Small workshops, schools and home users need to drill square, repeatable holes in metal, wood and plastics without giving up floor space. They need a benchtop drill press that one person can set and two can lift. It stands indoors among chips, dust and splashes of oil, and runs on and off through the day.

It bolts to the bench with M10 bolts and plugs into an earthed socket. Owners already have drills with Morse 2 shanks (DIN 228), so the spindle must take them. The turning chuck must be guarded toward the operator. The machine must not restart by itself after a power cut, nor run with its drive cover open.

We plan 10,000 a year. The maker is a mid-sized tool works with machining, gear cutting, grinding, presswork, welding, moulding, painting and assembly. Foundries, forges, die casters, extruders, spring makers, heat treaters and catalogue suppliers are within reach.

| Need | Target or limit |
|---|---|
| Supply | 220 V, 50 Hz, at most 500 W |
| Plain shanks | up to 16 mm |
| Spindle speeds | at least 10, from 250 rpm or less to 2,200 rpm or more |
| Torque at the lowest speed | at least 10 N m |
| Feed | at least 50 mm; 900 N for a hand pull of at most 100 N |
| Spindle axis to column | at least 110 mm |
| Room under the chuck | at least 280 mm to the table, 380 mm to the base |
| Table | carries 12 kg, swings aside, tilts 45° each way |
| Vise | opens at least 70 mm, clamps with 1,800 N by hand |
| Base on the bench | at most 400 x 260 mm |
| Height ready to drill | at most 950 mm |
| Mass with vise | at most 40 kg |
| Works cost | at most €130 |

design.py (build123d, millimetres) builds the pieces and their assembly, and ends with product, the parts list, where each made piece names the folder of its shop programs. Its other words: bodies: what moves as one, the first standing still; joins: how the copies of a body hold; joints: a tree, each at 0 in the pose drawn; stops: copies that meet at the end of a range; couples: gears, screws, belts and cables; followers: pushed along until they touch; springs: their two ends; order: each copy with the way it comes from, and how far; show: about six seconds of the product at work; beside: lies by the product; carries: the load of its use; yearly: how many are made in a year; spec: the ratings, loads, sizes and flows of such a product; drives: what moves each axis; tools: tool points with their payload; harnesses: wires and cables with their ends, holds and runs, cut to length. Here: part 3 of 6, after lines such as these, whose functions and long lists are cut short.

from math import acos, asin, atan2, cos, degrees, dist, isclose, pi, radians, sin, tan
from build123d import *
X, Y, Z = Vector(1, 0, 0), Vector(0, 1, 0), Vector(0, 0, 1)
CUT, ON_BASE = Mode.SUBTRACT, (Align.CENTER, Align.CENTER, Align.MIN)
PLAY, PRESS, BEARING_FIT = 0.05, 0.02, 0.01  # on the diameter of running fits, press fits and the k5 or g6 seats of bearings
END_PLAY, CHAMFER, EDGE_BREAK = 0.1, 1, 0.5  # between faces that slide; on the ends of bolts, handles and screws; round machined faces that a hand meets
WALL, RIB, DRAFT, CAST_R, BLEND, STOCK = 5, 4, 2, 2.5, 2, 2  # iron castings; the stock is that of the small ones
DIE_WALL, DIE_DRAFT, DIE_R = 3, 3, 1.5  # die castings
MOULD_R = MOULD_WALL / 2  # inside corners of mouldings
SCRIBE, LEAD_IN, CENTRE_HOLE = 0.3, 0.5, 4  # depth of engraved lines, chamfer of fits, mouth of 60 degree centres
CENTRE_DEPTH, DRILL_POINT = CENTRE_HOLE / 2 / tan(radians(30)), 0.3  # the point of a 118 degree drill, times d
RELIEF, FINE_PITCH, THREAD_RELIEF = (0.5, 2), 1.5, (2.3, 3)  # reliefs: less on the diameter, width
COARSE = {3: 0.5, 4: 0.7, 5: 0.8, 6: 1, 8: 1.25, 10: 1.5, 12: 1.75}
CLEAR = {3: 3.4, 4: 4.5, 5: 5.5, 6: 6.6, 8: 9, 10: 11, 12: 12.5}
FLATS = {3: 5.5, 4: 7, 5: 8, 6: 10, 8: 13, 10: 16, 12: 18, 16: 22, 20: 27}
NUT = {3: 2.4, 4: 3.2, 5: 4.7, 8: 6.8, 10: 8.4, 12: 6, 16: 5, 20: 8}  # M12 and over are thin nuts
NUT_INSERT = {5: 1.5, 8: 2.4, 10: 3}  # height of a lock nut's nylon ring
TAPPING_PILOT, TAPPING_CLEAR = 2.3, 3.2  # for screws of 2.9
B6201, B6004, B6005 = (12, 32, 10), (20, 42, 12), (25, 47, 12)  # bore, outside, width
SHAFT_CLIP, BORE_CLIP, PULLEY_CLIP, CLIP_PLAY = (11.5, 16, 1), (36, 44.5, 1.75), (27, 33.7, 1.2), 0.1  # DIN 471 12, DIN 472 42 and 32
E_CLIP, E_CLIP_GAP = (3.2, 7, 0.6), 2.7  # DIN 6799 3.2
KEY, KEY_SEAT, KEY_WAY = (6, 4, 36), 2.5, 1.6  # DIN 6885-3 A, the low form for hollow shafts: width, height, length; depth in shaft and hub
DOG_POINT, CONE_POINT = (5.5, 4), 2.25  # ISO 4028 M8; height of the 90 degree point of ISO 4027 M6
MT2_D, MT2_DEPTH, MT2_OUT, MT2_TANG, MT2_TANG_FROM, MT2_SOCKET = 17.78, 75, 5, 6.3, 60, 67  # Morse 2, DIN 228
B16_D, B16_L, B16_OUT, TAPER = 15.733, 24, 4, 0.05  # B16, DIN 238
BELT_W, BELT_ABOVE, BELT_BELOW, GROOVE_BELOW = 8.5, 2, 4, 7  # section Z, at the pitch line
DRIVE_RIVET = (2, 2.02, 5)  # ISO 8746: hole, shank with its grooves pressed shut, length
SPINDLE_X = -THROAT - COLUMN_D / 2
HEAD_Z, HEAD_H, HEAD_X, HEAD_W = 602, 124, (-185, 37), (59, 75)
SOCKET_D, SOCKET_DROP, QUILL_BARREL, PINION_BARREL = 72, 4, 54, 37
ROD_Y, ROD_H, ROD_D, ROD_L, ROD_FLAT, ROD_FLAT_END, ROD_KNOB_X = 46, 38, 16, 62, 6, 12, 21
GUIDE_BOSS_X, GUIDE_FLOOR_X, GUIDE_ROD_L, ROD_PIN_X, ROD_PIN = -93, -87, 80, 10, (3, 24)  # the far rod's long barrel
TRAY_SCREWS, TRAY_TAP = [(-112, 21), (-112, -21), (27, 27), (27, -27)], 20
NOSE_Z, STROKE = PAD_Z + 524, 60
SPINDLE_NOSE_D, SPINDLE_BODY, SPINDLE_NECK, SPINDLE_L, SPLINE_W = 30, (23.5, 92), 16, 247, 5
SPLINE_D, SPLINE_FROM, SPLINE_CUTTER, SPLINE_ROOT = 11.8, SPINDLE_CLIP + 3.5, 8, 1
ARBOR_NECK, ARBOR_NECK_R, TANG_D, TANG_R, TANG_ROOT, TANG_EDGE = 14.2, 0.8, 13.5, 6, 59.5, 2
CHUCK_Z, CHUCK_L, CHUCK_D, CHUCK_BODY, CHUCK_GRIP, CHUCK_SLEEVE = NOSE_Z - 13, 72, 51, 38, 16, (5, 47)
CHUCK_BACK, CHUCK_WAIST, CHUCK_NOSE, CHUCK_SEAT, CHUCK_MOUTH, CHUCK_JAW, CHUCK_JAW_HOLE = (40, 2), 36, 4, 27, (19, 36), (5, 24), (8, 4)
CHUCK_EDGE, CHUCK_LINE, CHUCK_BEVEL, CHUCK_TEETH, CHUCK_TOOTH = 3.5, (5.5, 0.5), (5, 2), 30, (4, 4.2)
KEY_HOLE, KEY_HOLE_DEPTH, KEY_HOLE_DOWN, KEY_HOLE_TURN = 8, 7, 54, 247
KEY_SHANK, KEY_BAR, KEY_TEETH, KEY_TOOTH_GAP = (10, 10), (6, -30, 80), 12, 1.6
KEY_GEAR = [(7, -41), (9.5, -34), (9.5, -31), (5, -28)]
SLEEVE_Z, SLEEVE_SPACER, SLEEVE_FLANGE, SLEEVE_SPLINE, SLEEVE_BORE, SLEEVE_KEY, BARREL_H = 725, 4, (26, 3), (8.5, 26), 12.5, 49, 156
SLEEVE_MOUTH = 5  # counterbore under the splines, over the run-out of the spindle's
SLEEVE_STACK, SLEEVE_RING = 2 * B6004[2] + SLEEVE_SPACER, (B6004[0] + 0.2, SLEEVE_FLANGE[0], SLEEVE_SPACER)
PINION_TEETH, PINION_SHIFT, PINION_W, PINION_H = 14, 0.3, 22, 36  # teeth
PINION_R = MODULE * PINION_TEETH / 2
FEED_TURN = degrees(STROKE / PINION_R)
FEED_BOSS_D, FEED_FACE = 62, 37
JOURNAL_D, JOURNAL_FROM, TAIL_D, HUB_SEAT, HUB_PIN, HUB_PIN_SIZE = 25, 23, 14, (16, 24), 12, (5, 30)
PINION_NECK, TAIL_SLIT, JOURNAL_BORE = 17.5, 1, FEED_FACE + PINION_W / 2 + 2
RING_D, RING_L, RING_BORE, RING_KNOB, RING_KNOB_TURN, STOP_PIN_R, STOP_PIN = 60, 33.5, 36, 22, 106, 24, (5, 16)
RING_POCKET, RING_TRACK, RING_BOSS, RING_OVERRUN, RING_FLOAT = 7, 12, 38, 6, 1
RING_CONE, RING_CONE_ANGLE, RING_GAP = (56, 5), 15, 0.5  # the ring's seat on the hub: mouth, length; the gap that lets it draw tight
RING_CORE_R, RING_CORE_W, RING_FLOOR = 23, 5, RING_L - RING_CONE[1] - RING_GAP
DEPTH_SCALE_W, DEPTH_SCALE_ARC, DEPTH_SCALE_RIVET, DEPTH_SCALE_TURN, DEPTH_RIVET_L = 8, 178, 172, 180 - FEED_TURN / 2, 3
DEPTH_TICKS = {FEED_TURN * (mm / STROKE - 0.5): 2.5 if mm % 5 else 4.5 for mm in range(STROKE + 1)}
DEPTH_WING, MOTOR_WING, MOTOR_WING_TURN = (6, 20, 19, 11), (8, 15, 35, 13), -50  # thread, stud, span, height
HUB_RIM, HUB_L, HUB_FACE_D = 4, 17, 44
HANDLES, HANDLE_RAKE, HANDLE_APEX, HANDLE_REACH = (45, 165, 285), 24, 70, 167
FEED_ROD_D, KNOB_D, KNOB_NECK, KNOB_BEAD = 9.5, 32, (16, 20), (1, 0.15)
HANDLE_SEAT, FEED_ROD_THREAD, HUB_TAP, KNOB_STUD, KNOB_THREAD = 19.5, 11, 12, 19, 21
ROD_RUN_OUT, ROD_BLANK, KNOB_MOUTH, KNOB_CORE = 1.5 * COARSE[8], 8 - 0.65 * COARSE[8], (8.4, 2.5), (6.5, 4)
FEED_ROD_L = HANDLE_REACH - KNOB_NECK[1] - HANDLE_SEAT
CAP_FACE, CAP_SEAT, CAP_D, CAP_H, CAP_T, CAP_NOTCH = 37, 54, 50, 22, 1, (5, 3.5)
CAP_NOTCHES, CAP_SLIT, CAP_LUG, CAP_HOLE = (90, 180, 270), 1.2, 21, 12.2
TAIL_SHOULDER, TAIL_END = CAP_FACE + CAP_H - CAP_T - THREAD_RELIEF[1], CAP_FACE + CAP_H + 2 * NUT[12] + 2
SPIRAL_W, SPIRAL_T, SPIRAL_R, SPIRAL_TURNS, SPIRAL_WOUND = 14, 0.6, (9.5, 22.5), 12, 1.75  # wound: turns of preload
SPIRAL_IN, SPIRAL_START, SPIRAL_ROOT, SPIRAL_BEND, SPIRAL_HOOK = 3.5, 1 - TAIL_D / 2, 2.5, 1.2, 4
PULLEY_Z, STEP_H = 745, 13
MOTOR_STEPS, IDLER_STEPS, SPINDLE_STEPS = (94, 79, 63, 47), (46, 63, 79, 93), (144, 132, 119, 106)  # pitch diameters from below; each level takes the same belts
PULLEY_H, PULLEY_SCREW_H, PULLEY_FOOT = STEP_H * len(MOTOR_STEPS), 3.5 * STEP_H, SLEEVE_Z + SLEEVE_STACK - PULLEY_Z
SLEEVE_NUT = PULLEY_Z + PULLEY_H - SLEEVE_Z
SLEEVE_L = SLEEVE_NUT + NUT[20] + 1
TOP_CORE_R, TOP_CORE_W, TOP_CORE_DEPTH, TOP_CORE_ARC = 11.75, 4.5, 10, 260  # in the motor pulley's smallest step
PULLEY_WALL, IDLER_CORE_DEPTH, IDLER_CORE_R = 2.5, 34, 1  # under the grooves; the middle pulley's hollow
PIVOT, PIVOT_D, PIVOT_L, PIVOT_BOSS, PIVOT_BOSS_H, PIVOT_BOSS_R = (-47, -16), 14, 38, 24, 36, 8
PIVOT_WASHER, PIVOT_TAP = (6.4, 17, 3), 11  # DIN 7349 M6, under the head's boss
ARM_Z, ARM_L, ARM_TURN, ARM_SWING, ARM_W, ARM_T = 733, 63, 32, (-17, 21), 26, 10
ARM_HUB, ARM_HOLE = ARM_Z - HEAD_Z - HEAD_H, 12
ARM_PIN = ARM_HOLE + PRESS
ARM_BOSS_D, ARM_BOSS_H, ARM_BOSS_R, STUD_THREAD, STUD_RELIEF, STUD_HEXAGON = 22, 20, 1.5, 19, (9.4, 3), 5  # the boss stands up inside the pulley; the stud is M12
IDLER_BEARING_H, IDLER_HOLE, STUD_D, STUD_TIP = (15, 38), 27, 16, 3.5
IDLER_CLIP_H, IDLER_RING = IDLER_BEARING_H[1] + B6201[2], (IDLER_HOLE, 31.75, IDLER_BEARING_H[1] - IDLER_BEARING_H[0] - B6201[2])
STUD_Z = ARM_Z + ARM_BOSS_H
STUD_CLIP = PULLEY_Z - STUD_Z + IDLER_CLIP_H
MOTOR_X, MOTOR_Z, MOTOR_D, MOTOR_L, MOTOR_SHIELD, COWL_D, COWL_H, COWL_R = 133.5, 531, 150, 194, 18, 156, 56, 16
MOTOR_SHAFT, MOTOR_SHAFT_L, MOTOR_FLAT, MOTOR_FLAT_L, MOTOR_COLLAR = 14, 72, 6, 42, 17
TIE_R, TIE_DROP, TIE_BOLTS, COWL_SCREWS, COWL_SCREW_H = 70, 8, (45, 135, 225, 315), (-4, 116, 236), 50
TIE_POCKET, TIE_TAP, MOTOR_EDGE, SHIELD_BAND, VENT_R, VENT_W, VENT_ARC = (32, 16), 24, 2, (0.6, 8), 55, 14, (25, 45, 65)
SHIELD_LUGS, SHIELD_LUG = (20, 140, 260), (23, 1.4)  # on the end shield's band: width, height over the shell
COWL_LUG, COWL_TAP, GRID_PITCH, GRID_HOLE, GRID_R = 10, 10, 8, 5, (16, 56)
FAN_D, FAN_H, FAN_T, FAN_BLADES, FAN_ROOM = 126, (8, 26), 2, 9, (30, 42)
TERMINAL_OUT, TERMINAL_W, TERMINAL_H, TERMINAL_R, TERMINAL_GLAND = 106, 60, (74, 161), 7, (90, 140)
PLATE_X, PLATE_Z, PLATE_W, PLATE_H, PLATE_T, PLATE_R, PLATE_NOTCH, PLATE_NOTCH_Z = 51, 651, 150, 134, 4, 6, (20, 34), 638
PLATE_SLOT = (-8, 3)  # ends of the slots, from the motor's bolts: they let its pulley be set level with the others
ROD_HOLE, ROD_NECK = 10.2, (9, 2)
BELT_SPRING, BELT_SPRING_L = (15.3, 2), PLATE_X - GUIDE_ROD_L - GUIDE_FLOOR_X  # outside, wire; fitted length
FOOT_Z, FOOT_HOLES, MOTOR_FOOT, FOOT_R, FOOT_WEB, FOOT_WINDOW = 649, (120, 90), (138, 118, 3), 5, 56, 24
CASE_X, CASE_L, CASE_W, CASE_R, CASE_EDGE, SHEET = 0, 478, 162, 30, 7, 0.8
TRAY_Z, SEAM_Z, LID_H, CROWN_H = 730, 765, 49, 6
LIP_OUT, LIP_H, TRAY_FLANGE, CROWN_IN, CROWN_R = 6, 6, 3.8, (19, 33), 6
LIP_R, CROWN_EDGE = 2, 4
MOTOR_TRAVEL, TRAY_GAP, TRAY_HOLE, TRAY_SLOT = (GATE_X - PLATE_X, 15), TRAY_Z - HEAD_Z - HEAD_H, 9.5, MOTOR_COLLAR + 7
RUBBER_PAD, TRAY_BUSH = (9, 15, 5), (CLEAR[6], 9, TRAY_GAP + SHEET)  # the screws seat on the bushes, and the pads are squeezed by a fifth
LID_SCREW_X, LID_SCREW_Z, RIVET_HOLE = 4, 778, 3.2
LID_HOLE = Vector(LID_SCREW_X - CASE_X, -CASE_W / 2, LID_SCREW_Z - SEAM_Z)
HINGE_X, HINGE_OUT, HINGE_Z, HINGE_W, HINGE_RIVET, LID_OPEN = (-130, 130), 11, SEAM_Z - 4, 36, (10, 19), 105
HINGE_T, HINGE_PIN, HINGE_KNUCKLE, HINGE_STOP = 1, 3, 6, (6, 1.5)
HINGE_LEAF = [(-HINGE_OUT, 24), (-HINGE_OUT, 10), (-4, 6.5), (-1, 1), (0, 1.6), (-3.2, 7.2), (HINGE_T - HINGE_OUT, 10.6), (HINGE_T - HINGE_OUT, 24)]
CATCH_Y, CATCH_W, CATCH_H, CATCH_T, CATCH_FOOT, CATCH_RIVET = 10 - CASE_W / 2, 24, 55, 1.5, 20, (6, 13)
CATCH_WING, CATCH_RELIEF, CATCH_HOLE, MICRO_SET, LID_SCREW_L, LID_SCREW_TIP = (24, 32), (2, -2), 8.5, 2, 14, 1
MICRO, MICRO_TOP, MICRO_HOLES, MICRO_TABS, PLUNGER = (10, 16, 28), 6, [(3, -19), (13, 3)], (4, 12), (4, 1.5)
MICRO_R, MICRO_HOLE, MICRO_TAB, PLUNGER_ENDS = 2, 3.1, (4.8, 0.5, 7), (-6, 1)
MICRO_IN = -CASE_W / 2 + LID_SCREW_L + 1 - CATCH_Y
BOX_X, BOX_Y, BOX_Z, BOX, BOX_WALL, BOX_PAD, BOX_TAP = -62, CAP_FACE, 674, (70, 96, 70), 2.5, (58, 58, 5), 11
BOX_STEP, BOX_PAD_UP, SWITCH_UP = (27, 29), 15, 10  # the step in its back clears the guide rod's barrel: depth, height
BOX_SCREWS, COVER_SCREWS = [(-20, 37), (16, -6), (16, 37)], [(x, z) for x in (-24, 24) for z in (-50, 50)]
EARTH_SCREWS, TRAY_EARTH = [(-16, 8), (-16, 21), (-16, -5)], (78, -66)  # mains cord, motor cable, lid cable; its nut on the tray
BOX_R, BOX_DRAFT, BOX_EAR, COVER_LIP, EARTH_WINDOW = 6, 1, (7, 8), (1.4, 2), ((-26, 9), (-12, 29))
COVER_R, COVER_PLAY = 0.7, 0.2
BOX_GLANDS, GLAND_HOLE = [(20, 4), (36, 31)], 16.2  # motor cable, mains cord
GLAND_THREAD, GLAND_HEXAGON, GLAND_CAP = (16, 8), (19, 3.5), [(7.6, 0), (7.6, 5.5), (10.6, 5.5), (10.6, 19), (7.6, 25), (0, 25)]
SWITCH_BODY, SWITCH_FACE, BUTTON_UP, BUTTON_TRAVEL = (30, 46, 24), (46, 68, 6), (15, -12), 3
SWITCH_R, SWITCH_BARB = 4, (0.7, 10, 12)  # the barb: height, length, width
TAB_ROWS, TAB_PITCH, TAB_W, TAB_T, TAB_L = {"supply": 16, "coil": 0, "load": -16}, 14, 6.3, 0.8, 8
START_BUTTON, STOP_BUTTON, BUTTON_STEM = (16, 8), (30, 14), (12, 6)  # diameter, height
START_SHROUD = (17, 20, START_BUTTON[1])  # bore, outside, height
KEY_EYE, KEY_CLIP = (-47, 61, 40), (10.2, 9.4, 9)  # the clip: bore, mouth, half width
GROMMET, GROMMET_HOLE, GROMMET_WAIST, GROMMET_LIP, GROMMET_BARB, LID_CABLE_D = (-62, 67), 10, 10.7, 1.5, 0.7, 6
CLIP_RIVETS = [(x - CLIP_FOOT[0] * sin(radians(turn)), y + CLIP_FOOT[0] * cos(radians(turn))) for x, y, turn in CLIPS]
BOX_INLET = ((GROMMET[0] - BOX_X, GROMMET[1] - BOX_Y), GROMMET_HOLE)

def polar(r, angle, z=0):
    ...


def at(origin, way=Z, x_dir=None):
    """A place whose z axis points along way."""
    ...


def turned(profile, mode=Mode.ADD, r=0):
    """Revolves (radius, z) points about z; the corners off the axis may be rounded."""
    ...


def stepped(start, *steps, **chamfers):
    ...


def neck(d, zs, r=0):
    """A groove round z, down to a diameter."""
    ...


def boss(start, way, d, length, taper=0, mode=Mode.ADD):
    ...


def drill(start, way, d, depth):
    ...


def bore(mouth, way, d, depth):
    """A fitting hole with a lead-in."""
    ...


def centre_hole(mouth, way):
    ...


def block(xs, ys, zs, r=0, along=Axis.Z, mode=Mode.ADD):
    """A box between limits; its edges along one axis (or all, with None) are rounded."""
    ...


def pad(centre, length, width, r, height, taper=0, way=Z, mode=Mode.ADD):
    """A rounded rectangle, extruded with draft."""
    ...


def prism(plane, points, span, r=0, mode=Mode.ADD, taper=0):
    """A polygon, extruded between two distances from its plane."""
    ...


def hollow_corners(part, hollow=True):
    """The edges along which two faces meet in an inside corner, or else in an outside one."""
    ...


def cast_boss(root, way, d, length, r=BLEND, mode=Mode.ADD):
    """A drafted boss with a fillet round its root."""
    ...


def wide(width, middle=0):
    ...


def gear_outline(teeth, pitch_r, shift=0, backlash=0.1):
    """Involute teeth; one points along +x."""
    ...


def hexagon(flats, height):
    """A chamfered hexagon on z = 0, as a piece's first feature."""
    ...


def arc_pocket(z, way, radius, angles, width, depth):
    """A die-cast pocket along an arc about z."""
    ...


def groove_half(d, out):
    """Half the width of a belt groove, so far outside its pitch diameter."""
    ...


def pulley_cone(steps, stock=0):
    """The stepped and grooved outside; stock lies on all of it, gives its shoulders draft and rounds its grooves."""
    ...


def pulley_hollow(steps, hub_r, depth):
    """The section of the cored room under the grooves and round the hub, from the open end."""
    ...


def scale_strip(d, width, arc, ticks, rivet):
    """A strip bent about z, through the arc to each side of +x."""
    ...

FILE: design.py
def arbor_profile(stock=0):
    """From the B16 end to the tang; stock lies on both tapers."""
    back, tang_from, tang_r = CHUCK_Z - NOSE_Z, MT2_TANG_FROM, TANG_D / 2
    nose = [((B16_D + TAPER * z) / 2 + stock, back + z) for z in (LEAD_IN + stock - B16_L, B16_OUT)]
    shank = [((MT2_D - TAPER * z) / 2 + stock, z) for z in (-MT2_OUT, tang_from)]
    return [(0, back - B16_L), (nose[0][0] - LEAD_IN - stock, back - B16_L), *nose, (ARBOR_NECK / 2, back + B16_OUT), (ARBOR_NECK / 2, -MT2_OUT), *shank,
            (tang_r, tang_from), (tang_r, MT2_DEPTH - TANG_EDGE), (tang_r - TANG_EDGE, MT2_DEPTH), (0, MT2_DEPTH)]


def make_arbor():
    """Morse 2 with tang to B16. Origin: the Morse gauge line."""
    with BuildPart() as arbor:
        turned(arbor_profile())
        fillet(arbor.edges().filter_by(GeomType.CIRCLE).filter_by(lambda edge: isclose(edge.radius, ARBOR_NECK / 2)), ARBOR_NECK_R)
        centre_hole(Z * MT2_DEPTH, -Z)
        centre_hole(Z * (CHUCK_Z - NOSE_Z - B16_L), Z)
        for side in (-1, 1):
            block(wide(MT2_D), (side * MT2_TANG / 2, side * MT2_D), (TANG_ROOT, MT2_DEPTH + 2 * TANG_R), TANG_R, Axis.X, CUT)
    return arbor.part


def make_chuck_body():
    """B16 seat. Origin: its back. The three jaws close as the sleeve turns; they are drawn wide open and in one with the body"""
    r, waist, (top, foot), (back_d, edge), (jaw_w, jaw_l) = CHUCK_BODY / 2, CHUCK_WAIST / 2, CHUCK_SLEEVE, CHUCK_BACK, CHUCK_JAW
    with BuildPart() as body:
        turned([(0, -CHUCK_SEAT), ((B16_D - TAPER * CHUCK_SEAT) / 2, -CHUCK_SEAT), (B16_D / 2, 0), (r - edge, 0), (back_d / 2, -edge), (back_d / 2, -top),
                (waist, -top), (waist, -foot), (r, -foot), (r, CHUCK_NOSE - CHUCK_L), (r - CHUCK_NOSE, -CHUCK_L), (0, -CHUCK_L)])
        drill((0, 0, -CHUCK_L), Z, *CHUCK_MOUTH)
        with BuildSketch(Plane.XY.offset(-CHUCK_L)):
            with PolarLocations((CHUCK_GRIP + jaw_w) / 2, 3, 60):
                RegularPolygon(jaw_w / 2, 6)
        extrude(amount=jaw_l)
        for angle in (0, 120, 240):
            drill(polar(r, angle, -KEY_HOLE_DOWN), -polar(1, angle), KEY_HOLE, KEY_HOLE_DEPTH)
            drill(polar(r - edge, angle + 60), -Z, *CHUCK_JAW_HOLE)
    return body.part


def make_chuck_sleeve():
    """Its lower edge is the bevel gear for the key."""
    r, inside, (top, foot), (up, groove), (gap_w, gap_h) = CHUCK_D / 2, CHUCK_WAIST / 2 + PLAY, CHUCK_SLEEVE, CHUCK_LINE, CHUCK_TOOTH
    with BuildPart() as sleeve:
        turned([(inside, -top), (r, -top), (r, up + groove - foot), (r - groove, up - foot), (r, up - groove - foot),
                (r, CHUCK_BEVEL[1] - foot), (r - CHUCK_BEVEL[0], -foot), (inside, -foot)])
        fillet(sleeve.faces().sort_by(Axis.Z)[-1].outer_wire().edges(), CHUCK_EDGE)
        for k in range(CHUCK_TEETH):
            prism(Plane((0, 0, -foot), Z, polar(1, 360 * k / CHUCK_TEETH)), [(0, -gap_w / 2), (gap_h, 0), (0, gap_w / 2)], (CHUCK_BACK[0] / 2, r), mode=CUT)
    return sleeve.part


def make_chuck_key():
    """Pilot, bevel gear, shank and cross bar. Origin: where the bar lies on the holder"""
    (shank_d, top), (bar_d, bar_from, bar_l), pilot, (root, toe) = KEY_SHANK, KEY_BAR, KEY_HOLE / 2 - 2 * PLAY, KEY_GEAR[0]
    with BuildPart() as key:
        turned([(0, toe - KEY_HOLE_DEPTH), (pilot, toe - KEY_HOLE_DEPTH), (pilot, toe), *KEY_GEAR, (shank_d / 2, top), (0, top)])
        with BuildSketch():
            with PolarLocations(root - LEAD_IN, KEY_TEETH):
                Rectangle(root, KEY_TOOTH_GAP, align=(Align.MIN, Align.CENTER))
        extrude(amount=toe, mode=CUT)
        boss((0, bar_from, bar_d / 2), Y, bar_d, bar_l)
    return key.part


def sleeve_steps():
    """Flange, seat of both bearings, the pulley's seat and the thread."""
    return [(SLEEVE_FLANGE[0], 0), (B6004[0] + BEARING_FIT, SLEEVE_STACK), (B6004[0] - PRESS, SLEEVE_NUT - 1), (20, SLEEVE_L)]


def spline_hole():
    with BuildSketch() as hole:
        for angle in (0, 90):
            Rectangle(2 * SPLINE_D, SPLINE_W + 2 * PLAY, rotation=angle)
        Circle(SPLINE_D / 2 + 0.2, mode=Mode.INTERSECT)
        Circle(SLEEVE_SPLINE[0] / 2)
    return hole.sketch


def make_drive_sleeve():
    """Splined below, with a key seat and M20 x 1.5 left hand above. Origin: its shoulder"""
    foot = -SLEEVE_FLANGE[1]
    with BuildPart() as sleeve:
        stepped(foot, *sleeve_steps())
        neck(B6004[0] - RELIEF[0], (0, RELIEF[1]))
        neck(20 - THREAD_RELIEF[0], (SLEEVE_NUT - THREAD_RELIEF[1], SLEEVE_NUT))
        drill((0, 0, foot), Z, SLEEVE_BORE, SLEEVE_MOUTH)
        drill((0, 0, foot + SLEEVE_MOUTH + SLEEVE_SPLINE[1]), Z, SLEEVE_BORE, SLEEVE_L)
        extrude(spline_hole(), SLEEVE_L, both=True, mode=CUT)
        with BuildSketch(Plane((B6004[0] / 2 - KEY_SEAT, 0, SLEEVE_KEY), Z, X)):
            SlotOverall(KEY[2], KEY[0])
        extrude(amount=KEY[1], mode=CUT)
    return sleeve.part


def make_bearing_spacer():
    """Between the inner rings of the sleeve's bearings"""
    return make_ring(*SLEEVE_RING)


def make_pulley_nut():
    """M20 x 1.5 left hand, so that each start tightens it; the key carries the torque"""
    return make_nut(20)


# Feed

def pinion_steps():
    """Thread, tail, the blank of teeth and journal, and the hub's seat."""
    return [(12, -TAIL_SHOULDER), (TAIL_D - PLAY, -PINION_W / 2), (JOURNAL_D - PLAY, FEED_FACE + END_PLAY), (HUB_SEAT[0] - PLAY, FEED_FACE + HUB_SEAT[1])]


def make_pinion_shaft():
    """Along z toward the handles, from the middle of its teeth; the tail is slit for the spring"""
    with BuildPart() as shaft:
        stepped(-TAIL_END, *pinion_steps(), lead=CHAMFER)
        neck(PINION_NECK, (-PINION_W / 2, JOURNAL_FROM))
        neck(12 - THREAD_RELIEF[0], (-TAIL_SHOULDER - THREAD_RELIEF[1], -TAIL_SHOULDER))
        extrude(gear_outline(PINION_TEETH, PINION_R, PINION_SHIFT), PINION_W / 2, both=True)
        centre_hole(-Z * TAIL_END, Z)
        block(wide(TAIL_D), wide(TAIL_SLIT), (-TAIL_END, -CAP_FACE - SPIRAL_IN), mode=CUT)
        drill((-HUB_SEAT[0], 0, FEED_FACE + END_PLAY + HUB_PIN), X, HUB_PIN_SIZE[0], 2 * HUB_SEAT[0])
    return shaft.part


def handle_way(angle):
    return polar(cos(radians(HANDLE_RAKE)), angle, sin(radians(HANDLE_RAKE)))


def handle_seat(angle):
    return Z * (HANDLE_APEX - FEED_FACE) + handle_way(angle) * HANDLE_SEAT


def ring_cone(z, stock=0):
    """The (radius, z) point of the cone on which the depth ring grips the hub."""
    return (RING_CONE[0] / 2 + (z - RING_L) * tan(radians(RING_CONE_ANGLE)) - stock, z)


def hub_profile():
    """The back, with the spigot and the depth ring's cone, and the front, with rim, slope and face."""
    back, toe, spigot, rim, face = RING_L + RING_GAP, RING_L - RING_CONE[1], RING_BORE / 2 - PLAY, RING_D / 2, HUB_FACE_D / 2
    return ([(0, END_PLAY), (spigot - LEAD_IN, END_PLAY), (spigot, END_PLAY + LEAD_IN), (spigot, toe), ring_cone(toe), ring_cone(back), (rim - LEAD_IN, back), (rim, back + LEAD_IN)],
            [(rim, back + HUB_RIM), (face + CHAMFER, back + HUB_L - CHAMFER), (face, back + HUB_L), (0, back + HUB_L)])


def hub_groove():
    """The knob's point runs down its flank and so draws the ring onto the cone"""
    spigot, mouth, depth = RING_BORE / 2 - PLAY, RING_KNOB - DEPTH_WING[0] / 2, CONE_POINT + LEAD_IN
    wall = mouth + DEPTH_WING[0] + LEAD_IN
    return [(spigot, mouth), (spigot - depth, mouth + depth), (spigot - depth, wall), (spigot, wall)]


def make_feed_hub():
    """Each rod stands in a reamed socket, which takes the bending off its thread. Origin: the head's face, next to the spigot that carries the depth ring."""
    back, front = hub_profile()
    with BuildPart() as hub:
        turned(back + front)
        turned(hub_groove(), CUT)
        bore(Z * END_PLAY, Z, HUB_SEAT[0], HUB_SEAT[1] + 1)
        drill((-RING_BORE / 2, 0, END_PLAY + HUB_PIN), X, HUB_PIN_SIZE[0], RING_BORE)
        for angle in HANDLES:
            drill(handle_seat(angle), handle_way(angle), FEED_ROD_D, RING_D)
            with Locations(at(handle_seat(angle), -handle_way(angle))):
                Cone(FEED_ROD_D / 2, 0, FEED_ROD_D * DRILL_POINT, align=ON_BASE, mode=CUT)
            drill(handle_seat(angle), -handle_way(angle), 8, HUB_TAP)
    return hub.part

def ring_features(stock=0):
    """The stop pin's track, which leaves a lug in the back; the hollow cone in the front; and the coring under it, which leaves a boss for the knob"""
    slope, back = tan(radians(DIE_DRAFT)), RING_FLOAT - stock
    spare = degrees((RING_POCKET / 2 - (STOP_PIN[1] / 2 - RING_FLOAT) * slope - STOP_PIN[0] / 2) / STOP_PIN_R)
    arc_pocket(back, Z, STOP_PIN_R, (90 - FEED_TURN + spare, 90 + RING_OVERRUN), RING_POCKET + 2 * stock * slope, RING_TRACK - back)
    floor, mouth = RING_FLOOR + stock, RING_L + stock
    turned([(0, floor), ring_cone(floor, stock), ring_cone(mouth, stock), (0, mouth)], CUT)
    arc_pocket(floor, -Z, RING_CORE_R, wide(360 - RING_BOSS, RING_KNOB_TURN + 180), RING_CORE_W + 2 * stock * slope, floor - RING_TRACK - DIE_WALL)


def depth_rivets():
    """The place of each rivet on the depth ring; its z axis points outward."""
    angles = wide(2 * DEPTH_SCALE_RIVET, DEPTH_SCALE_TURN)
    return [at(polar(RING_D / 2, angle, RING_FLOAT + LEAD_IN + DEPTH_SCALE_W / 2), polar(1, angle), Z) for angle in angles]


def make_depth_ring():
    """Its lug meets the stop pin at the set depth. With the knob eased it floats off the hub's cone and turns to any depth."""
    with BuildPart() as ring:
        stepped(RING_FLOAT, (RING_D, RING_L))
        drill((0, 0, 0), Z, RING_BORE, RING_L)
        ring_features()
        drill((0, 0, RING_KNOB), polar(1, RING_KNOB_TURN), 6, RING_D)
        for place in depth_rivets():
            drill(place.position, -place.z_axis.direction, DRIVE_RIVET[0], DEPTH_RIVET_L + 1)
    return ring.part


def make_depth_scale():
    """Graduated in millimetres of feed."""
    return scale_strip(RING_D, DEPTH_SCALE_W, DEPTH_SCALE_ARC, DEPTH_TICKS, DEPTH_SCALE_RIVET)


def make_feed_rod():
    """M8 is rolled on both ends, and runs out before each shoulder."""
    with BuildPart() as rod:
        stepped(-FEED_ROD_THREAD, (8, -ROD_RUN_OUT), (ROD_BLANK, 0), (FEED_ROD_D - PLAY, FEED_ROD_L),
                (ROD_BLANK, FEED_ROD_L + ROD_RUN_OUT), (8, FEED_ROD_L + KNOB_STUD))
    return rod.part


def make_feed_knob():
    """A ball with a neck, and a bead round its middle where the mould parts."""
    (neck_d, centre), (bead_w, bead_h) = KNOB_NECK, KNOB_BEAD
    with BuildPart() as knob:
        with Locations((0, 0, centre)):
            Sphere(KNOB_D / 2)
            Cylinder(KNOB_D / 2 + bead_h, bead_w)
        boss((0, 0, 0), Z, neck_d, centre, -DRAFT)
        drill((0, 0, 0), Z, *KNOB_MOUTH)
        drill((0, 0, 0), Z, 8, KNOB_THREAD)
        boss((0, 0, KNOB_THREAD), Z, *KNOB_CORE, DRAFT, CUT)
    return knob.part


def cap_form(inset):
    with BuildPart() as form:
        boss((0, 0, 0), Z, CAP_D - 2 * inset, CAP_H - inset)
        fillet(form.edges().sort_by(Axis.Z)[-1], 4 * CAP_T - inset)
    return form.part


def make_spring_cap():
    """A drawn cup with a slit for the spring's hook; one of its notches sits on the head's lug"""
    with BuildPart() as cap:
        add(cap_form(0))
        add(cap_form(CAP_T), mode=CUT)
        drill((0, 0, 0), Z, CAP_HOLE, CAP_H)
        with Locations(*[Rot(0, 0, angle) * Pos(CAP_D / 2, 0, 0) for angle in CAP_NOTCHES]):
            Box(6, CAP_NOTCH[0], 2 * CAP_NOTCH[1], mode=CUT)
        block((0, CAP_D), wide(CAP_SLIT), (0, SPIRAL_IN + SPIRAL_W), mode=CUT)
    return cap.part


def spiral_path():
    """The middle of the return spring's strip, from the shaft outward: each straight length, and the angle and radius of the bend after it."""
    (inner, outer), r, halves = SPIRAL_R, SPIRAL_BEND, 2 * SPIRAL_TURNS - 1
    past = asin(SPIRAL_ROOT / (inner - SPIRAL_ROOT))
    leg = [((inner - SPIRAL_ROOT) * cos(past) - SPIRAL_START, 90 + degrees(past), SPIRAL_ROOT), (0, 90 - degrees(past), inner)]
    coils = [(0, 180, inner + (k + 0.5) * (outer - inner) / halves) for k in range(halves)]
    return [*leg, *coils, (r, 90, outer - r), (0, -90, r), (CAP_D / 2 - outer - 1.5 * r, -100, r)]


def make_return_spring():
    """A flat spiral; its inner leg lies in the shaft's slit and its outer leg hooks through the cap's"""
    tip, heading = X * SPIRAL_START, X
    with BuildPart() as spring:
        with BuildLine():
            for length, angle, r in spiral_path():
                if length:
                    tip = Line(tip, tip + heading * length) @ 1
                bend = JernArc(tip, heading, r, angle)
                tip, heading = bend @ 1, bend % 1
            Line(tip, tip + heading * SPIRAL_HOOK)
        with BuildSketch(Plane.YZ.offset(SPIRAL_START)):
            Rectangle(SPIRAL_T, SPIRAL_W, align=(Align.CENTER, Align.MIN))
        sweep()
    return spring.part


# Belt drive

def spindle_pulley_casting(stock=0):
    """Hollow below, where it drops over the head's barrel; its hub bears on the upper bearing's inner ring."""
    hub_r = B6004[0] / 2 + KEY_WAY + DIE_WALL + 1
    with BuildPart() as pulley:
        pulley_cone(SPINDLE_STEPS, stock)
        turned(pulley_hollow(SPINDLE_STEPS, hub_r, PULLEY_H - DIE_WALL - 1), CUT, DIE_R)
        turned([(0, -stock), (2 * hub_r, -stock), (hub_r + 2, PULLEY_FOOT + 3), (SLEEVE_FLANGE[0] / 2 - stock, PULLEY_FOOT - stock), (0, PULLEY_FOOT - stock)], CUT)
    return pulley.part


def make_spindle_pulley():
    with BuildPart() as pulley:
        add(spindle_pulley_casting())
        bore(Z * PULLEY_H, -Z, B6004[0], PULLEY_H)
        block((0, B6004[0] / 2 + KEY_WAY), wide(KEY[0]), (0, PULLEY_H), mode=CUT)
    return pulley.part


def middle_pulley_casting(stock=0):
    hollow = pulley_hollow(IDLER_STEPS[:0:-1], B6201[1] / 2 + PULLEY_WALL, IDLER_CORE_DEPTH)
    with BuildPart() as pulley:
        pulley_cone(IDLER_STEPS, stock)
        turned([(r, PULLEY_H - z) for r, z in hollow], CUT, IDLER_CORE_R)
    return pulley.part


def make_middle_pulley():
    """Its two bearings lie between a shoulder and a circlip."""
    with BuildPart() as pulley:
        add(middle_pulley_casting())
        drill((0, 0, 0), Z, IDLER_HOLE, PULLEY_H)  # the shoulder touches the outer ring only
        bore(Z * PULLEY_H, -Z, B6201[1] - PRESS, PULLEY_H - IDLER_BEARING_H[0])
        drill(Z * IDLER_CLIP_H, Z, PULLEY_CLIP[1], PULLEY_CLIP[2] + CLIP_PLAY)
    return pulley.part


def motor_pulley_casting(stock=0):
    """Hollow up to its smallest step, which is cored from above but for the set screw's boss."""
    with BuildPart() as pulley:
        pulley_cone(MOTOR_STEPS, stock)
        turned(pulley_hollow(MOTOR_STEPS[:3], MOTOR_SHAFT / 2 + DIE_WALL, 3 * STEP_H - 1), CUT, DIE_R)
        arc_pocket(PULLEY_H + stock, -Z, TOP_CORE_R, wide(TOP_CORE_ARC, 180), TOP_CORE_W + 2 * stock * tan(radians(DIE_DRAFT)), TOP_CORE_DEPTH + stock)
    return pulley.part


def make_motor_pulley():
    with BuildPart() as pulley:
        add(motor_pulley_casting())
        bore(Z * PULLEY_H, -Z, MOTOR_SHAFT, PULLEY_H)
        drill((0, 0, PULLEY_SCREW_H), X, 6, MOTOR_STEPS[0])
    return pulley.part


def make_belt(first, second, span):
    """A V-belt round two pitch diameters, the second span along +x. Its cogs are left out"""
    lean = degrees(acos((first - second) / 2 / span))
    a, b = ([polar(d / 2, side * lean) + X * x for side in (1, -1)] for d, x in ((first, 0), (second, span)))
    with BuildPart() as belt:
        with BuildLine():
            ThreePointArc(a[0], (-first / 2, 0), a[1])
            Line(a[1], b[1])
            ThreePointArc(b[1], (span + second / 2, 0), b[0])
            Line(b[0], a[0])
        with BuildSketch(Plane(a[0], polar(1, lean), polar(1, lean - 90))):
            Polygon(*[(out, side * groove_half(min(first, second), out)) for out, side in ((-BELT_BELOW, -1), (BELT_ABOVE, -1), (BELT_ABOVE, 1), (-BELT_BELOW, 1))], align=None)
        sweep()
    return belt.part


def arm_casting(stock=0):
    """Its hub reaches down through the tray to the head. Origin: the pivot, under the arm; stock lies on hub and boss."""
    with BuildPart() as arm:
        with BuildSketch():
            SlotCenterPoint((ARM_L / 2, 0), (ARM_L, 0), ARM_W)
        extrude(amount=ARM_T, taper=DRAFT)
        cast_boss((0, 0, 0), -Z, ARM_W - 2 * BLEND - 0.5, ARM_HUB + stock)
        cast_boss((ARM_L, 0, ARM_T), Z, ARM_BOSS_D, ARM_BOSS_H - ARM_T + stock, ARM_BOSS_R)
    return arm.part


def make_swing_arm():
    with BuildPart() as arm:
        add(arm_casting())
        bore(-Z * ARM_HUB, Z, ARM_HOLE, ARM_HUB + ARM_T)
        drill((ARM_L, 0, 0), Z, 12, ARM_BOSS_H)
    return arm.part


def make_arm_pivot():
    """Origin: the shoulder under its knurled end. Its foot is tapped for the screw that keeps it in the head."""
    with BuildPart() as pivot:
        stepped(-PIVOT_L, (PIVOT_D - PLAY, 0), (ARM_PIN, ARM_HUB + ARM_T))
        drill(-Z * PIVOT_L, Z, 6, PIVOT_TAP)
    return pivot.part


def stud_steps():
    """The thread, the shoulder for the lower bearing and the g6 seat on which the standing rings slide."""
    return [(12, 0), (STUD_D, PULLEY_Z - STUD_Z + IDLER_BEARING_H[0]), (B6201[0] - BEARING_FIT, STUD_CLIP + STUD_TIP)]


def make_pulley_stud():
    """Screwed down hard on the arm's boss by its hexagon; the pulley turns the way that tightens it. Origin: under the hexagon."""
    with BuildPart() as stud:
        hexagon(FLATS[12], STUD_HEXAGON)
        stepped(-STUD_THREAD, *stud_steps())
        neck(STUD_RELIEF[0], (-STUD_RELIEF[1], 0))
        neck(SHAFT_CLIP[0], (STUD_CLIP, STUD_CLIP + SHAFT_CLIP[2] + CLIP_PLAY))
    return stud.part


def make_pulley_spacer():
    """Between the outer rings of the middle pulley's bearings."""
    return make_ring(*IDLER_RING)


# Motor and mount

def make_motor_case():
    """Cowl, shell, end shields, foot and terminal box. The air enters by the grid and leaves between cowl and shell. Origin: under the cowl."""
    foot_x, foot_z, (foot_w, foot_h, foot_t) = PLATE_X + PLATE_T - MOTOR_X, FOOT_Z - MOTOR_Z, MOTOR_FOOT
    r, seam, (band_t, band_h), rows = MOTOR_D / 2, MOTOR_L - MOTOR_SHIELD, SHIELD_BAND, 2 * GRID_R[1] // GRID_PITCH + 1
    with BuildPart() as case:
        boss((0, 0, 0), Z, COWL_D, COWL_H)
        fillet(case.edges().sort_by(Axis.Z)[0], COWL_R)
        offset(amount=-SHEET, openings=case.faces().sort_by(Axis.Z)[-1])
        with Locations(*[p for p in GridLocations(GRID_PITCH, GRID_PITCH, rows, rows).local_locations if GRID_R[0] < p.position.length < GRID_R[1]]):
            Box(GRID_HOLE, GRID_HOLE, 2 * SHEET, mode=CUT)
        for angle in COWL_SCREWS:
            boss(Z * COWL_SCREW_H, polar(1, angle), COWL_LUG, (COWL_D - SHEET) / 2)
        turned([(0, FAN_ROOM[0]), (FAN_D / 2, FAN_ROOM[0]), (r, FAN_ROOM[1]), (r, seam), (r + band_t, seam), (r + band_t, seam + band_h - band_t), (r, seam + band_h),
                (r, MOTOR_L - MOTOR_EDGE), (r - MOTOR_EDGE, MOTOR_L), (0, MOTOR_L)])
        with BuildSketch(Plane.XY.offset(seam)):
            for angle in SHIELD_LUGS:
                Rectangle(MOTOR_D, SHIELD_LUG[0], angle, (Align.MIN, Align.CENTER))
            Circle(r + SHIELD_LUG[1], mode=Mode.INTERSECT)
        extrude(amount=band_h)
        with BuildSketch(Plane.XY.offset(MOTOR_L)):  # vents and pockets of the tie bolts
            for angle in TIE_BOLTS:
                SlotArc(Edge.make_three_point_arc(*[polar(VENT_R, angle + a) for a in VENT_ARC]), VENT_W)
            with PolarLocations(TIE_R + TIE_POCKET[1] / 2, len(TIE_BOLTS), TIE_BOLTS[0]):
                SlotOverall(*TIE_POCKET)
        extrude(amount=-TIE_DROP, mode=CUT)
        block((0, TERMINAL_OUT), wide(TERMINAL_W), TERMINAL_H, TERMINAL_R, None)
        block((foot_x, foot_x + foot_t), wide(foot_w), wide(foot_h, foot_z), FOOT_R, Axis.X)
        block((foot_x, 0), wide(FOOT_WEB), wide(foot_h, foot_z))
        with BuildSketch(Plane.YZ.offset(foot_x)):
            with Locations((0, foot_z)):
                with GridLocations(*FOOT_HOLES, 2, 2):
                    Circle(CLEAR[8] / 2)
            with Locations(*[(side * ROD_Y, HEAD_Z + ROD_H - MOTOR_Z) for side in (-1, 1)]):
                Circle(FOOT_WINDOW / 2)
        extrude(amount=foot_t, mode=CUT)
        drill(Z * FAN_ROOM[0], Z, MOTOR_COLLAR + PLAY, MOTOR_L)
        drill((TERMINAL_GLAND[0], 0, TERMINAL_GLAND[1]), Y, GLAND_THREAD[0], TERMINAL_W / 2)
        for angle in TIE_BOLTS:
            drill(polar(TIE_R, angle, MOTOR_L - TIE_DROP), -Z, 5, TIE_TAP)
        for angle in COWL_SCREWS:
            drill(polar(COWL_D / 2, angle, COWL_SCREW_H), -polar(1, angle), 4, COWL_TAP)
    return case.part


def make_motor_shaft():
    """With the fan on its lower end. Origin: the motor's top face"""
    low, high = (z - MOTOR_L for z in FAN_H)
    with BuildPart() as shaft:
        stepped(low, (MOTOR_COLLAR, PULLEY_Z - MOTOR_Z - MOTOR_L), (MOTOR_SHAFT - PRESS, MOTOR_SHAFT_L))
        block((MOTOR_FLAT, MOTOR_SHAFT), wide(MOTOR_SHAFT), (MOTOR_SHAFT_L - MOTOR_FLAT_L, MOTOR_SHAFT_L), mode=CUT)
        boss(Z * high, -Z, FAN_D, FAN_T)
        with BuildSketch(Plane.XY.offset(low)):
            Circle(MOTOR_COLLAR / 2 + 2 * FAN_T)
            with PolarLocations(FAN_D / 4, FAN_BLADES):
                Rectangle(FAN_D / 2 - FAN_T, FAN_T)
        extrude(amount=high - low)
    return shaft.part


def motor_plate_layout():
    """The corners of the plate, with a notch in each side beside the lock knobs; the holes for the rods; the ends of each slot for the motor."""
    rods = HEAD_Z + ROD_H - PLATE_Z
    edge, floor, (low, high) = PLATE_W / 2, PLATE_W / 2 - PLATE_NOTCH[0], wide(PLATE_NOTCH[1], PLATE_NOTCH_Z - PLATE_Z)
    half = [(edge, -PLATE_H / 2), (edge, low), (floor, low), (floor, high), (edge, high), (edge, PLATE_H / 2)]
    slots = [[Vector(x, y + end) for end in PLATE_SLOT] for x in wide(FOOT_HOLES[0]) for y in wide(FOOT_HOLES[1], FOOT_Z - PLATE_Z)]
    return half + [(-x, y) for x, y in half[::-1]], [(x, rods) for x in (-ROD_Y, ROD_Y)], slots


def make_motor_plate():
    corners, holes, slots = motor_plate_layout()
    with BuildPart() as plate:
        prism(Plane.XY, corners, (0, PLATE_T), PLATE_R)
        with BuildSketch():
            with Locations(*holes):
                Circle(ROD_HOLE / 2)
            for low, high in slots:
                SlotCenterPoint((low + high) / 2, high, CLEAR[8])
        extrude(amount=PLATE_T, mode=CUT)
    return plate.part


def rod_flats():
    """The ends of the flat for the knob: open on the slide rod; on the guide rod its end meets the stop pin."""
    return (-ROD_L, -ROD_FLAT_END), (ROD_PIN_X - ROD_PIN[0] / 2 - MOTOR_TRAVEL[1] - PLATE_X, -ROD_FLAT_END)


def motor_rod(length, flat):
    """Origin: the shoulder against the motor plate. The flat faces +x."""
    with BuildPart() as rod:
        stepped(-length, (ROD_D - 2 * PLAY, 0), ROD_NECK, (10, PLATE_T + NUT[10] + NUT_INSERT[10] + COARSE[10]))
        block((ROD_FLAT, ROD_D), wide(ROD_D), flat, mode=CUT)
    return rod.part


def make_slide_rod():
    return motor_rod(ROD_L, rod_flats()[0])


def make_guide_rod():
    """Long enough to keep the motor from cocking"""
    return motor_rod(GUIDE_ROD_L, rod_flats()[1])


def make_belt_spring():
    """Lies behind the guide rod and pushes the motor against the belts"""
    outer, wire = BELT_SPRING
    return make_ring(outer - 2 * wire, outer, BELT_SPRING_L)


# Belt case

def case_form(inset, height, rim):
    """The lid's or tray's form, inset from its outside: a pan on z = 0 over a flat rim."""
    with BuildPart() as form:
        pad((0, 0, SHEET - inset), CASE_L + 2 * (rim - inset), CASE_W + 2 * (rim - inset), CASE_R + rim - inset, LIP_H + SHEET - inset, way=-Z)
        pad((0, 0, SHEET - inset), CASE_L - 2 * inset, CASE_W - 2 * inset, CASE_R - inset, height - SHEET)
        fillet(form.edges().group_by(Axis.Z)[-1], CASE_EDGE - inset)
        ledge = form.faces().filter_by(Plane.XY).sort_by(Axis.Z)[1]
        fillet(ledge.inner_wires()[0].edges(), LIP_R + inset)
        ledge = form.faces().filter_by(Plane.XY).sort_by(Axis.Z)[1]
        fillet(ledge.outer_wire().edges(), LIP_R - inset)
    return form.part


def tray_form(inset):
    return Rot(180, 0, 0) * case_form(inset, SEAM_Z - TRAY_Z, 2 * LIP_OUT)


def tray_holes():
    """Middle, length and width of each hole in the floor"""
    holes = [((SPINDLE_X, 0), QUILL_BARREL + 3), (PIVOT, PIVOT_BOSS + 3), (GROMMET, GROMMET_HOLE), (TRAY_EARTH, CLEAR[4]), *[(p, TRAY_HOLE) for p in TRAY_SCREWS],
             *[((x, CATCH_Y + CATCH_RIVET[1]), RIVET_HOLE) for x in wide(2 * CATCH_RIVET[0], LID_SCREW_X)], *[(p, RIVET_HOLE) for p in CLIP_RIVETS]]
    slot = ((MOTOR_X + sum(MOTOR_TRAVEL) / 2, 0), MOTOR_TRAVEL[1] - MOTOR_TRAVEL[0] + TRAY_SLOT, TRAY_SLOT)
    return [(Vector(x - CASE_X, y, TRAY_Z - SEAM_Z), length, width) for (x, y), length, width in [*[(p, d, d) for p, d in holes], slot]]


def make_belt_tray():
    """Drawn sheet. Origin: the middle of the seam on which the lid lies."""
    with BuildPart() as tray:
        add(tray_form(0))
        add(tray_form(SHEET), mode=CUT)
        pad((0, 0, 0), CASE_L + 2 * TRAY_FLANGE, CASE_W + 2 * TRAY_FLANGE, CASE_R + TRAY_FLANGE, SEAM_Z - TRAY_Z, way=-Z, mode=Mode.INTERSECT)
        for middle, length, width in tray_holes():
            with BuildSketch(Plane(middle)):
                SlotOverall(length, width) if length > width else Circle(width / 2)
            extrude(amount=SHEET, mode=CUT)
        for mouth in hinge_holes(-1):
            drill(mouth, -Y, RIVET_HOLE, SHEET)
    return tray.part


def lid_form(inset):
    slope = degrees(atan2(CROWN_IN[1] - CROWN_IN[0], CROWN_H))
    foot = CROWN_IN[0] + inset * tan(radians(45 - slope / 2))
    with BuildPart() as form:
        add(case_form(inset, LID_H, LIP_OUT))
        pad((0, 0, LID_H - inset), CASE_L - 2 * foot, CASE_W - 2 * foot, CROWN_R + CROWN_IN[1] - foot, CROWN_H, slope)
        fillet(form.edges().group_by(Axis.Z)[-1], CROWN_EDGE - inset)
        fillet(form.faces().filter_by(Plane.XY).sort_by(Axis.Z)[-2].inner_wires()[0].edges(), CROWN_EDGE + inset)
    return form.part


def make_belt_lid():
    """Drawn sheet with a raised crown and a stepped lip. Origin as the tray's."""
    with BuildPart() as lid:
        add(lid_form(0))
        add(lid_form(SHEET), mode=CUT)
        drill(LID_HOLE, Y, CLEAR[5], SHEET)
        for mouth in hinge_holes(1):
            drill(mouth, -Y, RIVET_HOLE, SHEET)
    return lid.part


def hinge_holes(up):
    return [Vector(x + side * HINGE_RIVET[0] - CASE_X, CASE_W / 2, HINGE_Z - SEAM_Z + up * HINGE_RIVET[1]) for x in HINGE_X for side in (-1, 1)]


def make_hinge_leaf(up):
    """A cranked leaf of a stop hinge about x: the lid's (up = 1) or the tray's, which has the pin"""
    middle, strip, room, (reach, thick) = wide(HINGE_W / 2), [(y, up * z) for y, z in HINGE_LEAF], HINGE_KNUCKLE + 4 * END_PLAY, HINGE_STOP
    knuckles = [middle] if up > 0 else [(-HINGE_W / 2, middle[0] - END_PLAY), (middle[1] + END_PLAY, HINGE_W / 2)]
    with BuildPart() as leaf:
        prism(Plane.YZ, strip, wide(HINGE_W))
        drill((-HINGE_W / 2, 0, 0), X, room, HINGE_W)
        for span in knuckles:
            boss((span[0], 0, 0), X, HINGE_KNUCKLE, span[1] - span[0])
            prism(Plane.YZ, strip, span)
        for root, span in [*[(HINGE_KNUCKLE / 2 - HINGE_T, span) for span in knuckles], (room / 2 + END_PLAY, wide(HINGE_W))]:
            prism(Plane.YZ.rotated((up * LID_OPEN / 2, 0, 0)), [(root, 0), (reach, 0), (reach, up * thick), (root, up * thick)], span)
        for side in (-1, 1):
            drill((side * HINGE_RIVET[0], -HINGE_OUT, up * HINGE_RIVET[1]), Y, RIVET_HOLE, HINGE_T)
        if up > 0:
            drill((-HINGE_W / 2, 0, 0), X, HINGE_PIN + 2 * PLAY, HINGE_W)
        else:
            boss((-HINGE_W / 2, 0, 0), X, HINGE_PIN, HINGE_W)
    return leaf.part


def make_lid_catch():
    """An angle on the tray's floor: the lid screw enters it, and the interlock is set in the slots of its wing"""
    t, hole = CATCH_T, LID_SCREW_Z - TRAY_Z - SHEET
    with BuildPart() as catch:
        for plane, legs, span in ((Plane.YZ, (CATCH_FOOT, CATCH_H - CATCH_WING[1] - CATCH_RELIEF[0]), wide(CATCH_W)),
                                  (Plane((-MICRO[0] / 2 - t, 0, 0)), (MICRO[0] / 2 + t + CATCH_W / 2, CATCH_WING[0]), (CATCH_H - CATCH_WING[1], CATCH_H))):
            with BuildSketch(plane.offset(span[0])) as angle:
                Polygon((0, 0), (legs[0], 0), (legs[0], t), (t, t), (t, legs[1]), (0, legs[1]), align=None)
                fillet(angle.vertices().sort_by_distance((t, t, 0))[0], t)
                fillet(angle.vertices().sort_by_distance((0, 0, 0))[0], 2 * t)
            extrude(amount=span[1] - span[0])
        block((CATCH_RELIEF[1], CATCH_W / 2), (0, t), (2 * t, CATCH_H))
        drill((0, 0, hole), Y, CATCH_HOLE, t)
        for side in (-1, 1):
            drill((side * CATCH_RIVET[0], CATCH_RIVET[1], 0), Z, RIVET_HOLE, t)
        with BuildSketch(Plane.YZ):
            with Locations(*[(MICRO_IN + y, hole + z) for y, z in MICRO_HOLES]):
                SlotCenterToCenter(MICRO_SET, CLEAR[3])
        extrude(amount=-CATCH_W, mode=CUT)
    return catch.part


def make_lid_screw():
    """Grooved at its tip for the clip that keeps it in the lid"""
    foot = LID_SCREW_TIP - LID_SCREW_L
    with BuildPart() as screw:
        add(make_pan_screw(5, LID_SCREW_L))
        neck(E_CLIP[0], (foot, foot + E_CLIP[2] + PLAY))
    return screw.part


def make_rubber_pad():
    """Squeezed between head and tray, and drawn at its free thickness"""
    return make_ring(*RUBBER_PAD)


def make_tray_bush():
    """Stands in a rubber pad and passes through the tray"""
    return make_ring(*TRAY_BUSH)


# Electrics

def make_interlock_switch():
    """Origin: the foot of its plunger, which points to -y."""
    foot, (tab_w, tab_t, tab_l) = MICRO_TOP - MICRO[2], MICRO_TAB
    with BuildPart() as switch:
        block(wide(MICRO[0]), (0, MICRO[1]), (foot, MICRO_TOP), MICRO_R, Axis.X)
        drill((0, 0, 0), Y, PLUNGER[0] + 2 * PLAY, -PLUNGER_ENDS[0])
        for y, z in MICRO_HOLES:
            drill((-MICRO[0] / 2, y, z), X, MICRO_HOLE, MICRO[0])
        for y in MICRO_TABS:
            block(wide(tab_w), wide(tab_t, y), (foot - tab_l, foot))
    return switch.part


def make_interlock_plunger():
    with BuildPart() as plunger:
        stepped(PLUNGER_ENDS[0], (PLUNGER[0], PLUNGER_ENDS[1]), lead=0.3)
    return plunger.part


def box_wall(y, z):
    """A gland's place on the outside of the box's rear wall."""
    return at((BOX[0] / 2 - (BOX[2] - y) * tan(radians(BOX_DRAFT)), y, z), polar(1, -BOX_DRAFT))


def box_form(inset):
    """The box's stepped form, inset from its outside."""
    length, height, depth = BOX
    back, ledge = BOX_STEP[0] + inset, BOX_STEP[1] - height / 2 + inset
    with BuildPart() as form:
        pad((0, depth, 0), length - 2 * inset, height - 2 * inset, BOX_R - inset, depth - inset, BOX_DRAFT, -Y)
        step = [(0, -height), (back, -height), *[(y, ledge + (depth - y) * tan(radians(BOX_DRAFT))) for y in (back, 0)]]
        prism(Plane.YZ, step, wide(length), mode=CUT)
        fillet(hollow_corners(form.part), MOULD_R + inset)
        fillet(hollow_corners(form.part, False).filter_by_position(Axis.Y, -1, depth - 1), BOX_WALL + MOULD_R - inset)
    return form.part


def make_switch_box():
    """A tub that opens to +y, with ears for the cover's screws and an eye for the chuck key. Origin: the middle of its back."""
    (length, height, depth), (eye_x, eye_y, eye_z), (eye_d, eye_gap, eye_r) = BOX, KEY_EYE, KEY_CLIP
    with BuildPart() as box:
        add(box_form(0))
        for x, z in COVER_SCREWS:
            boss((x, depth, z), -Y, *BOX_EAR, BOX_DRAFT)
            drill((x, depth, z), -Y, TAPPING_PILOT, BOX_EAR[1])
        lean = 2 * eye_r * tan(radians(BOX_DRAFT))
        side = [(depth, eye_z), (eye_y - eye_r, eye_z - lean), (eye_y - eye_r, eye_z - BOX_WALL - lean), (depth, eye_z - BOX_WALL - 2 * lean)]
        with BuildPart():
            prism(Plane.YZ, side, (eye_x - eye_r, 0))
            prism(Plane.XY, [(0, depth), (eye_x - eye_r, depth), (eye_x - eye_r + 1, eye_y - eye_r), (0, eye_y - eye_r)], (0, height), 2, Mode.INTERSECT)
        block(wide(eye_gap, eye_x), (eye_y, depth), (0, height), mode=CUT)
        drill((eye_x, eye_y, 0), Z, eye_d, height)
        add(box_form(BOX_WALL), mode=CUT)
        for x, z in BOX_SCREWS:
            drill((x, 0, z), Y, CLEAR[4], BOX_WALL)
        block(EARTH_WINDOW[0], (0, BOX_WALL), EARTH_WINDOW[1], BOX_R, Axis.Y, CUT)
        for y, z in BOX_GLANDS:
            drill((0, y, z), X, GLAND_HOLE, length)
        drill((*BOX_INLET[0], 0), Z, BOX_INLET[1], height)
    return box.part


def make_switch_cover():
    """Its lip enters the box, and the switch snaps into its window."""
    lip_t, lip_h = COVER_LIP
    with BuildPart() as cover:
        with BuildSketch(Plane.XZ):
            RectangleRounded(BOX[0], BOX[1], BOX_R)
            with Locations(*COVER_SCREWS):
                Circle(BOX_EAR[0] / 2)
        extrude(amount=BOX_WALL, dir=Y)
        fillet(cover.edges().group_by(Axis.Y)[-1], COVER_R)
        with BuildSketch(Plane.XZ):
            for inset, mode in ((BOX_WALL + COVER_PLAY, Mode.ADD), (BOX_WALL + COVER_PLAY + lip_t, CUT)):
                RectangleRounded(BOX[0] - 2 * inset, BOX[1] - 2 * inset, BOX_R - inset, mode=mode)
        extrude(amount=lip_h, dir=-Y)
        block(wide(SWITCH_BODY[0] + COVER_PLAY), (0, BOX_WALL), wide(SWITCH_BODY[1] + COVER_PLAY, SWITCH_UP), mode=CUT)
        for x, z in COVER_SCREWS:
            drill((x, 0, z), Y, TAPPING_CLEAR, BOX_WALL)
    return cover.part

def make_switch_body():
    """No-volt release switch that snaps into a panel on y = 0."""
    (width, height, depth), (face_w, face_h, face_t), (barb_h, barb_l, barb_w) = SWITCH_BODY, SWITCH_FACE, SWITCH_BARB
    with BuildPart() as switch:
        block(wide(face_w), (0, face_t), wide(face_h), SWITCH_R, Axis.Y)
        block(wide(width), (-depth, 0), wide(height))
        for side in (-1, 1):
            prism(Plane.XY, [(side * width / 2, -BOX_WALL), (side * (width / 2 + barb_h), -BOX_WALL), (side * width / 2, -barb_l)], wide(barb_w))
        add(at((0, face_t, BUTTON_UP[0]), Y) * make_ring(*START_SHROUD))
        for z in BUTTON_UP:
            drill((0, face_t, z), -Y, BUTTON_STEM[0] + 2 * PLAY, BUTTON_STEM[1] + BUTTON_TRAVEL)
        for z in TAB_ROWS.values():
            for x in wide(TAB_PITCH):
                block(wide(TAB_W, x), (-depth - TAB_L, -depth), wide(TAB_T, z))
    return switch.part


def make_button(d, height):
    with BuildPart() as button:
        stepped(-BUTTON_STEM[1], (BUTTON_STEM[0], BUTTON_TRAVEL), (d, height), lead=1.5)
    return button.part
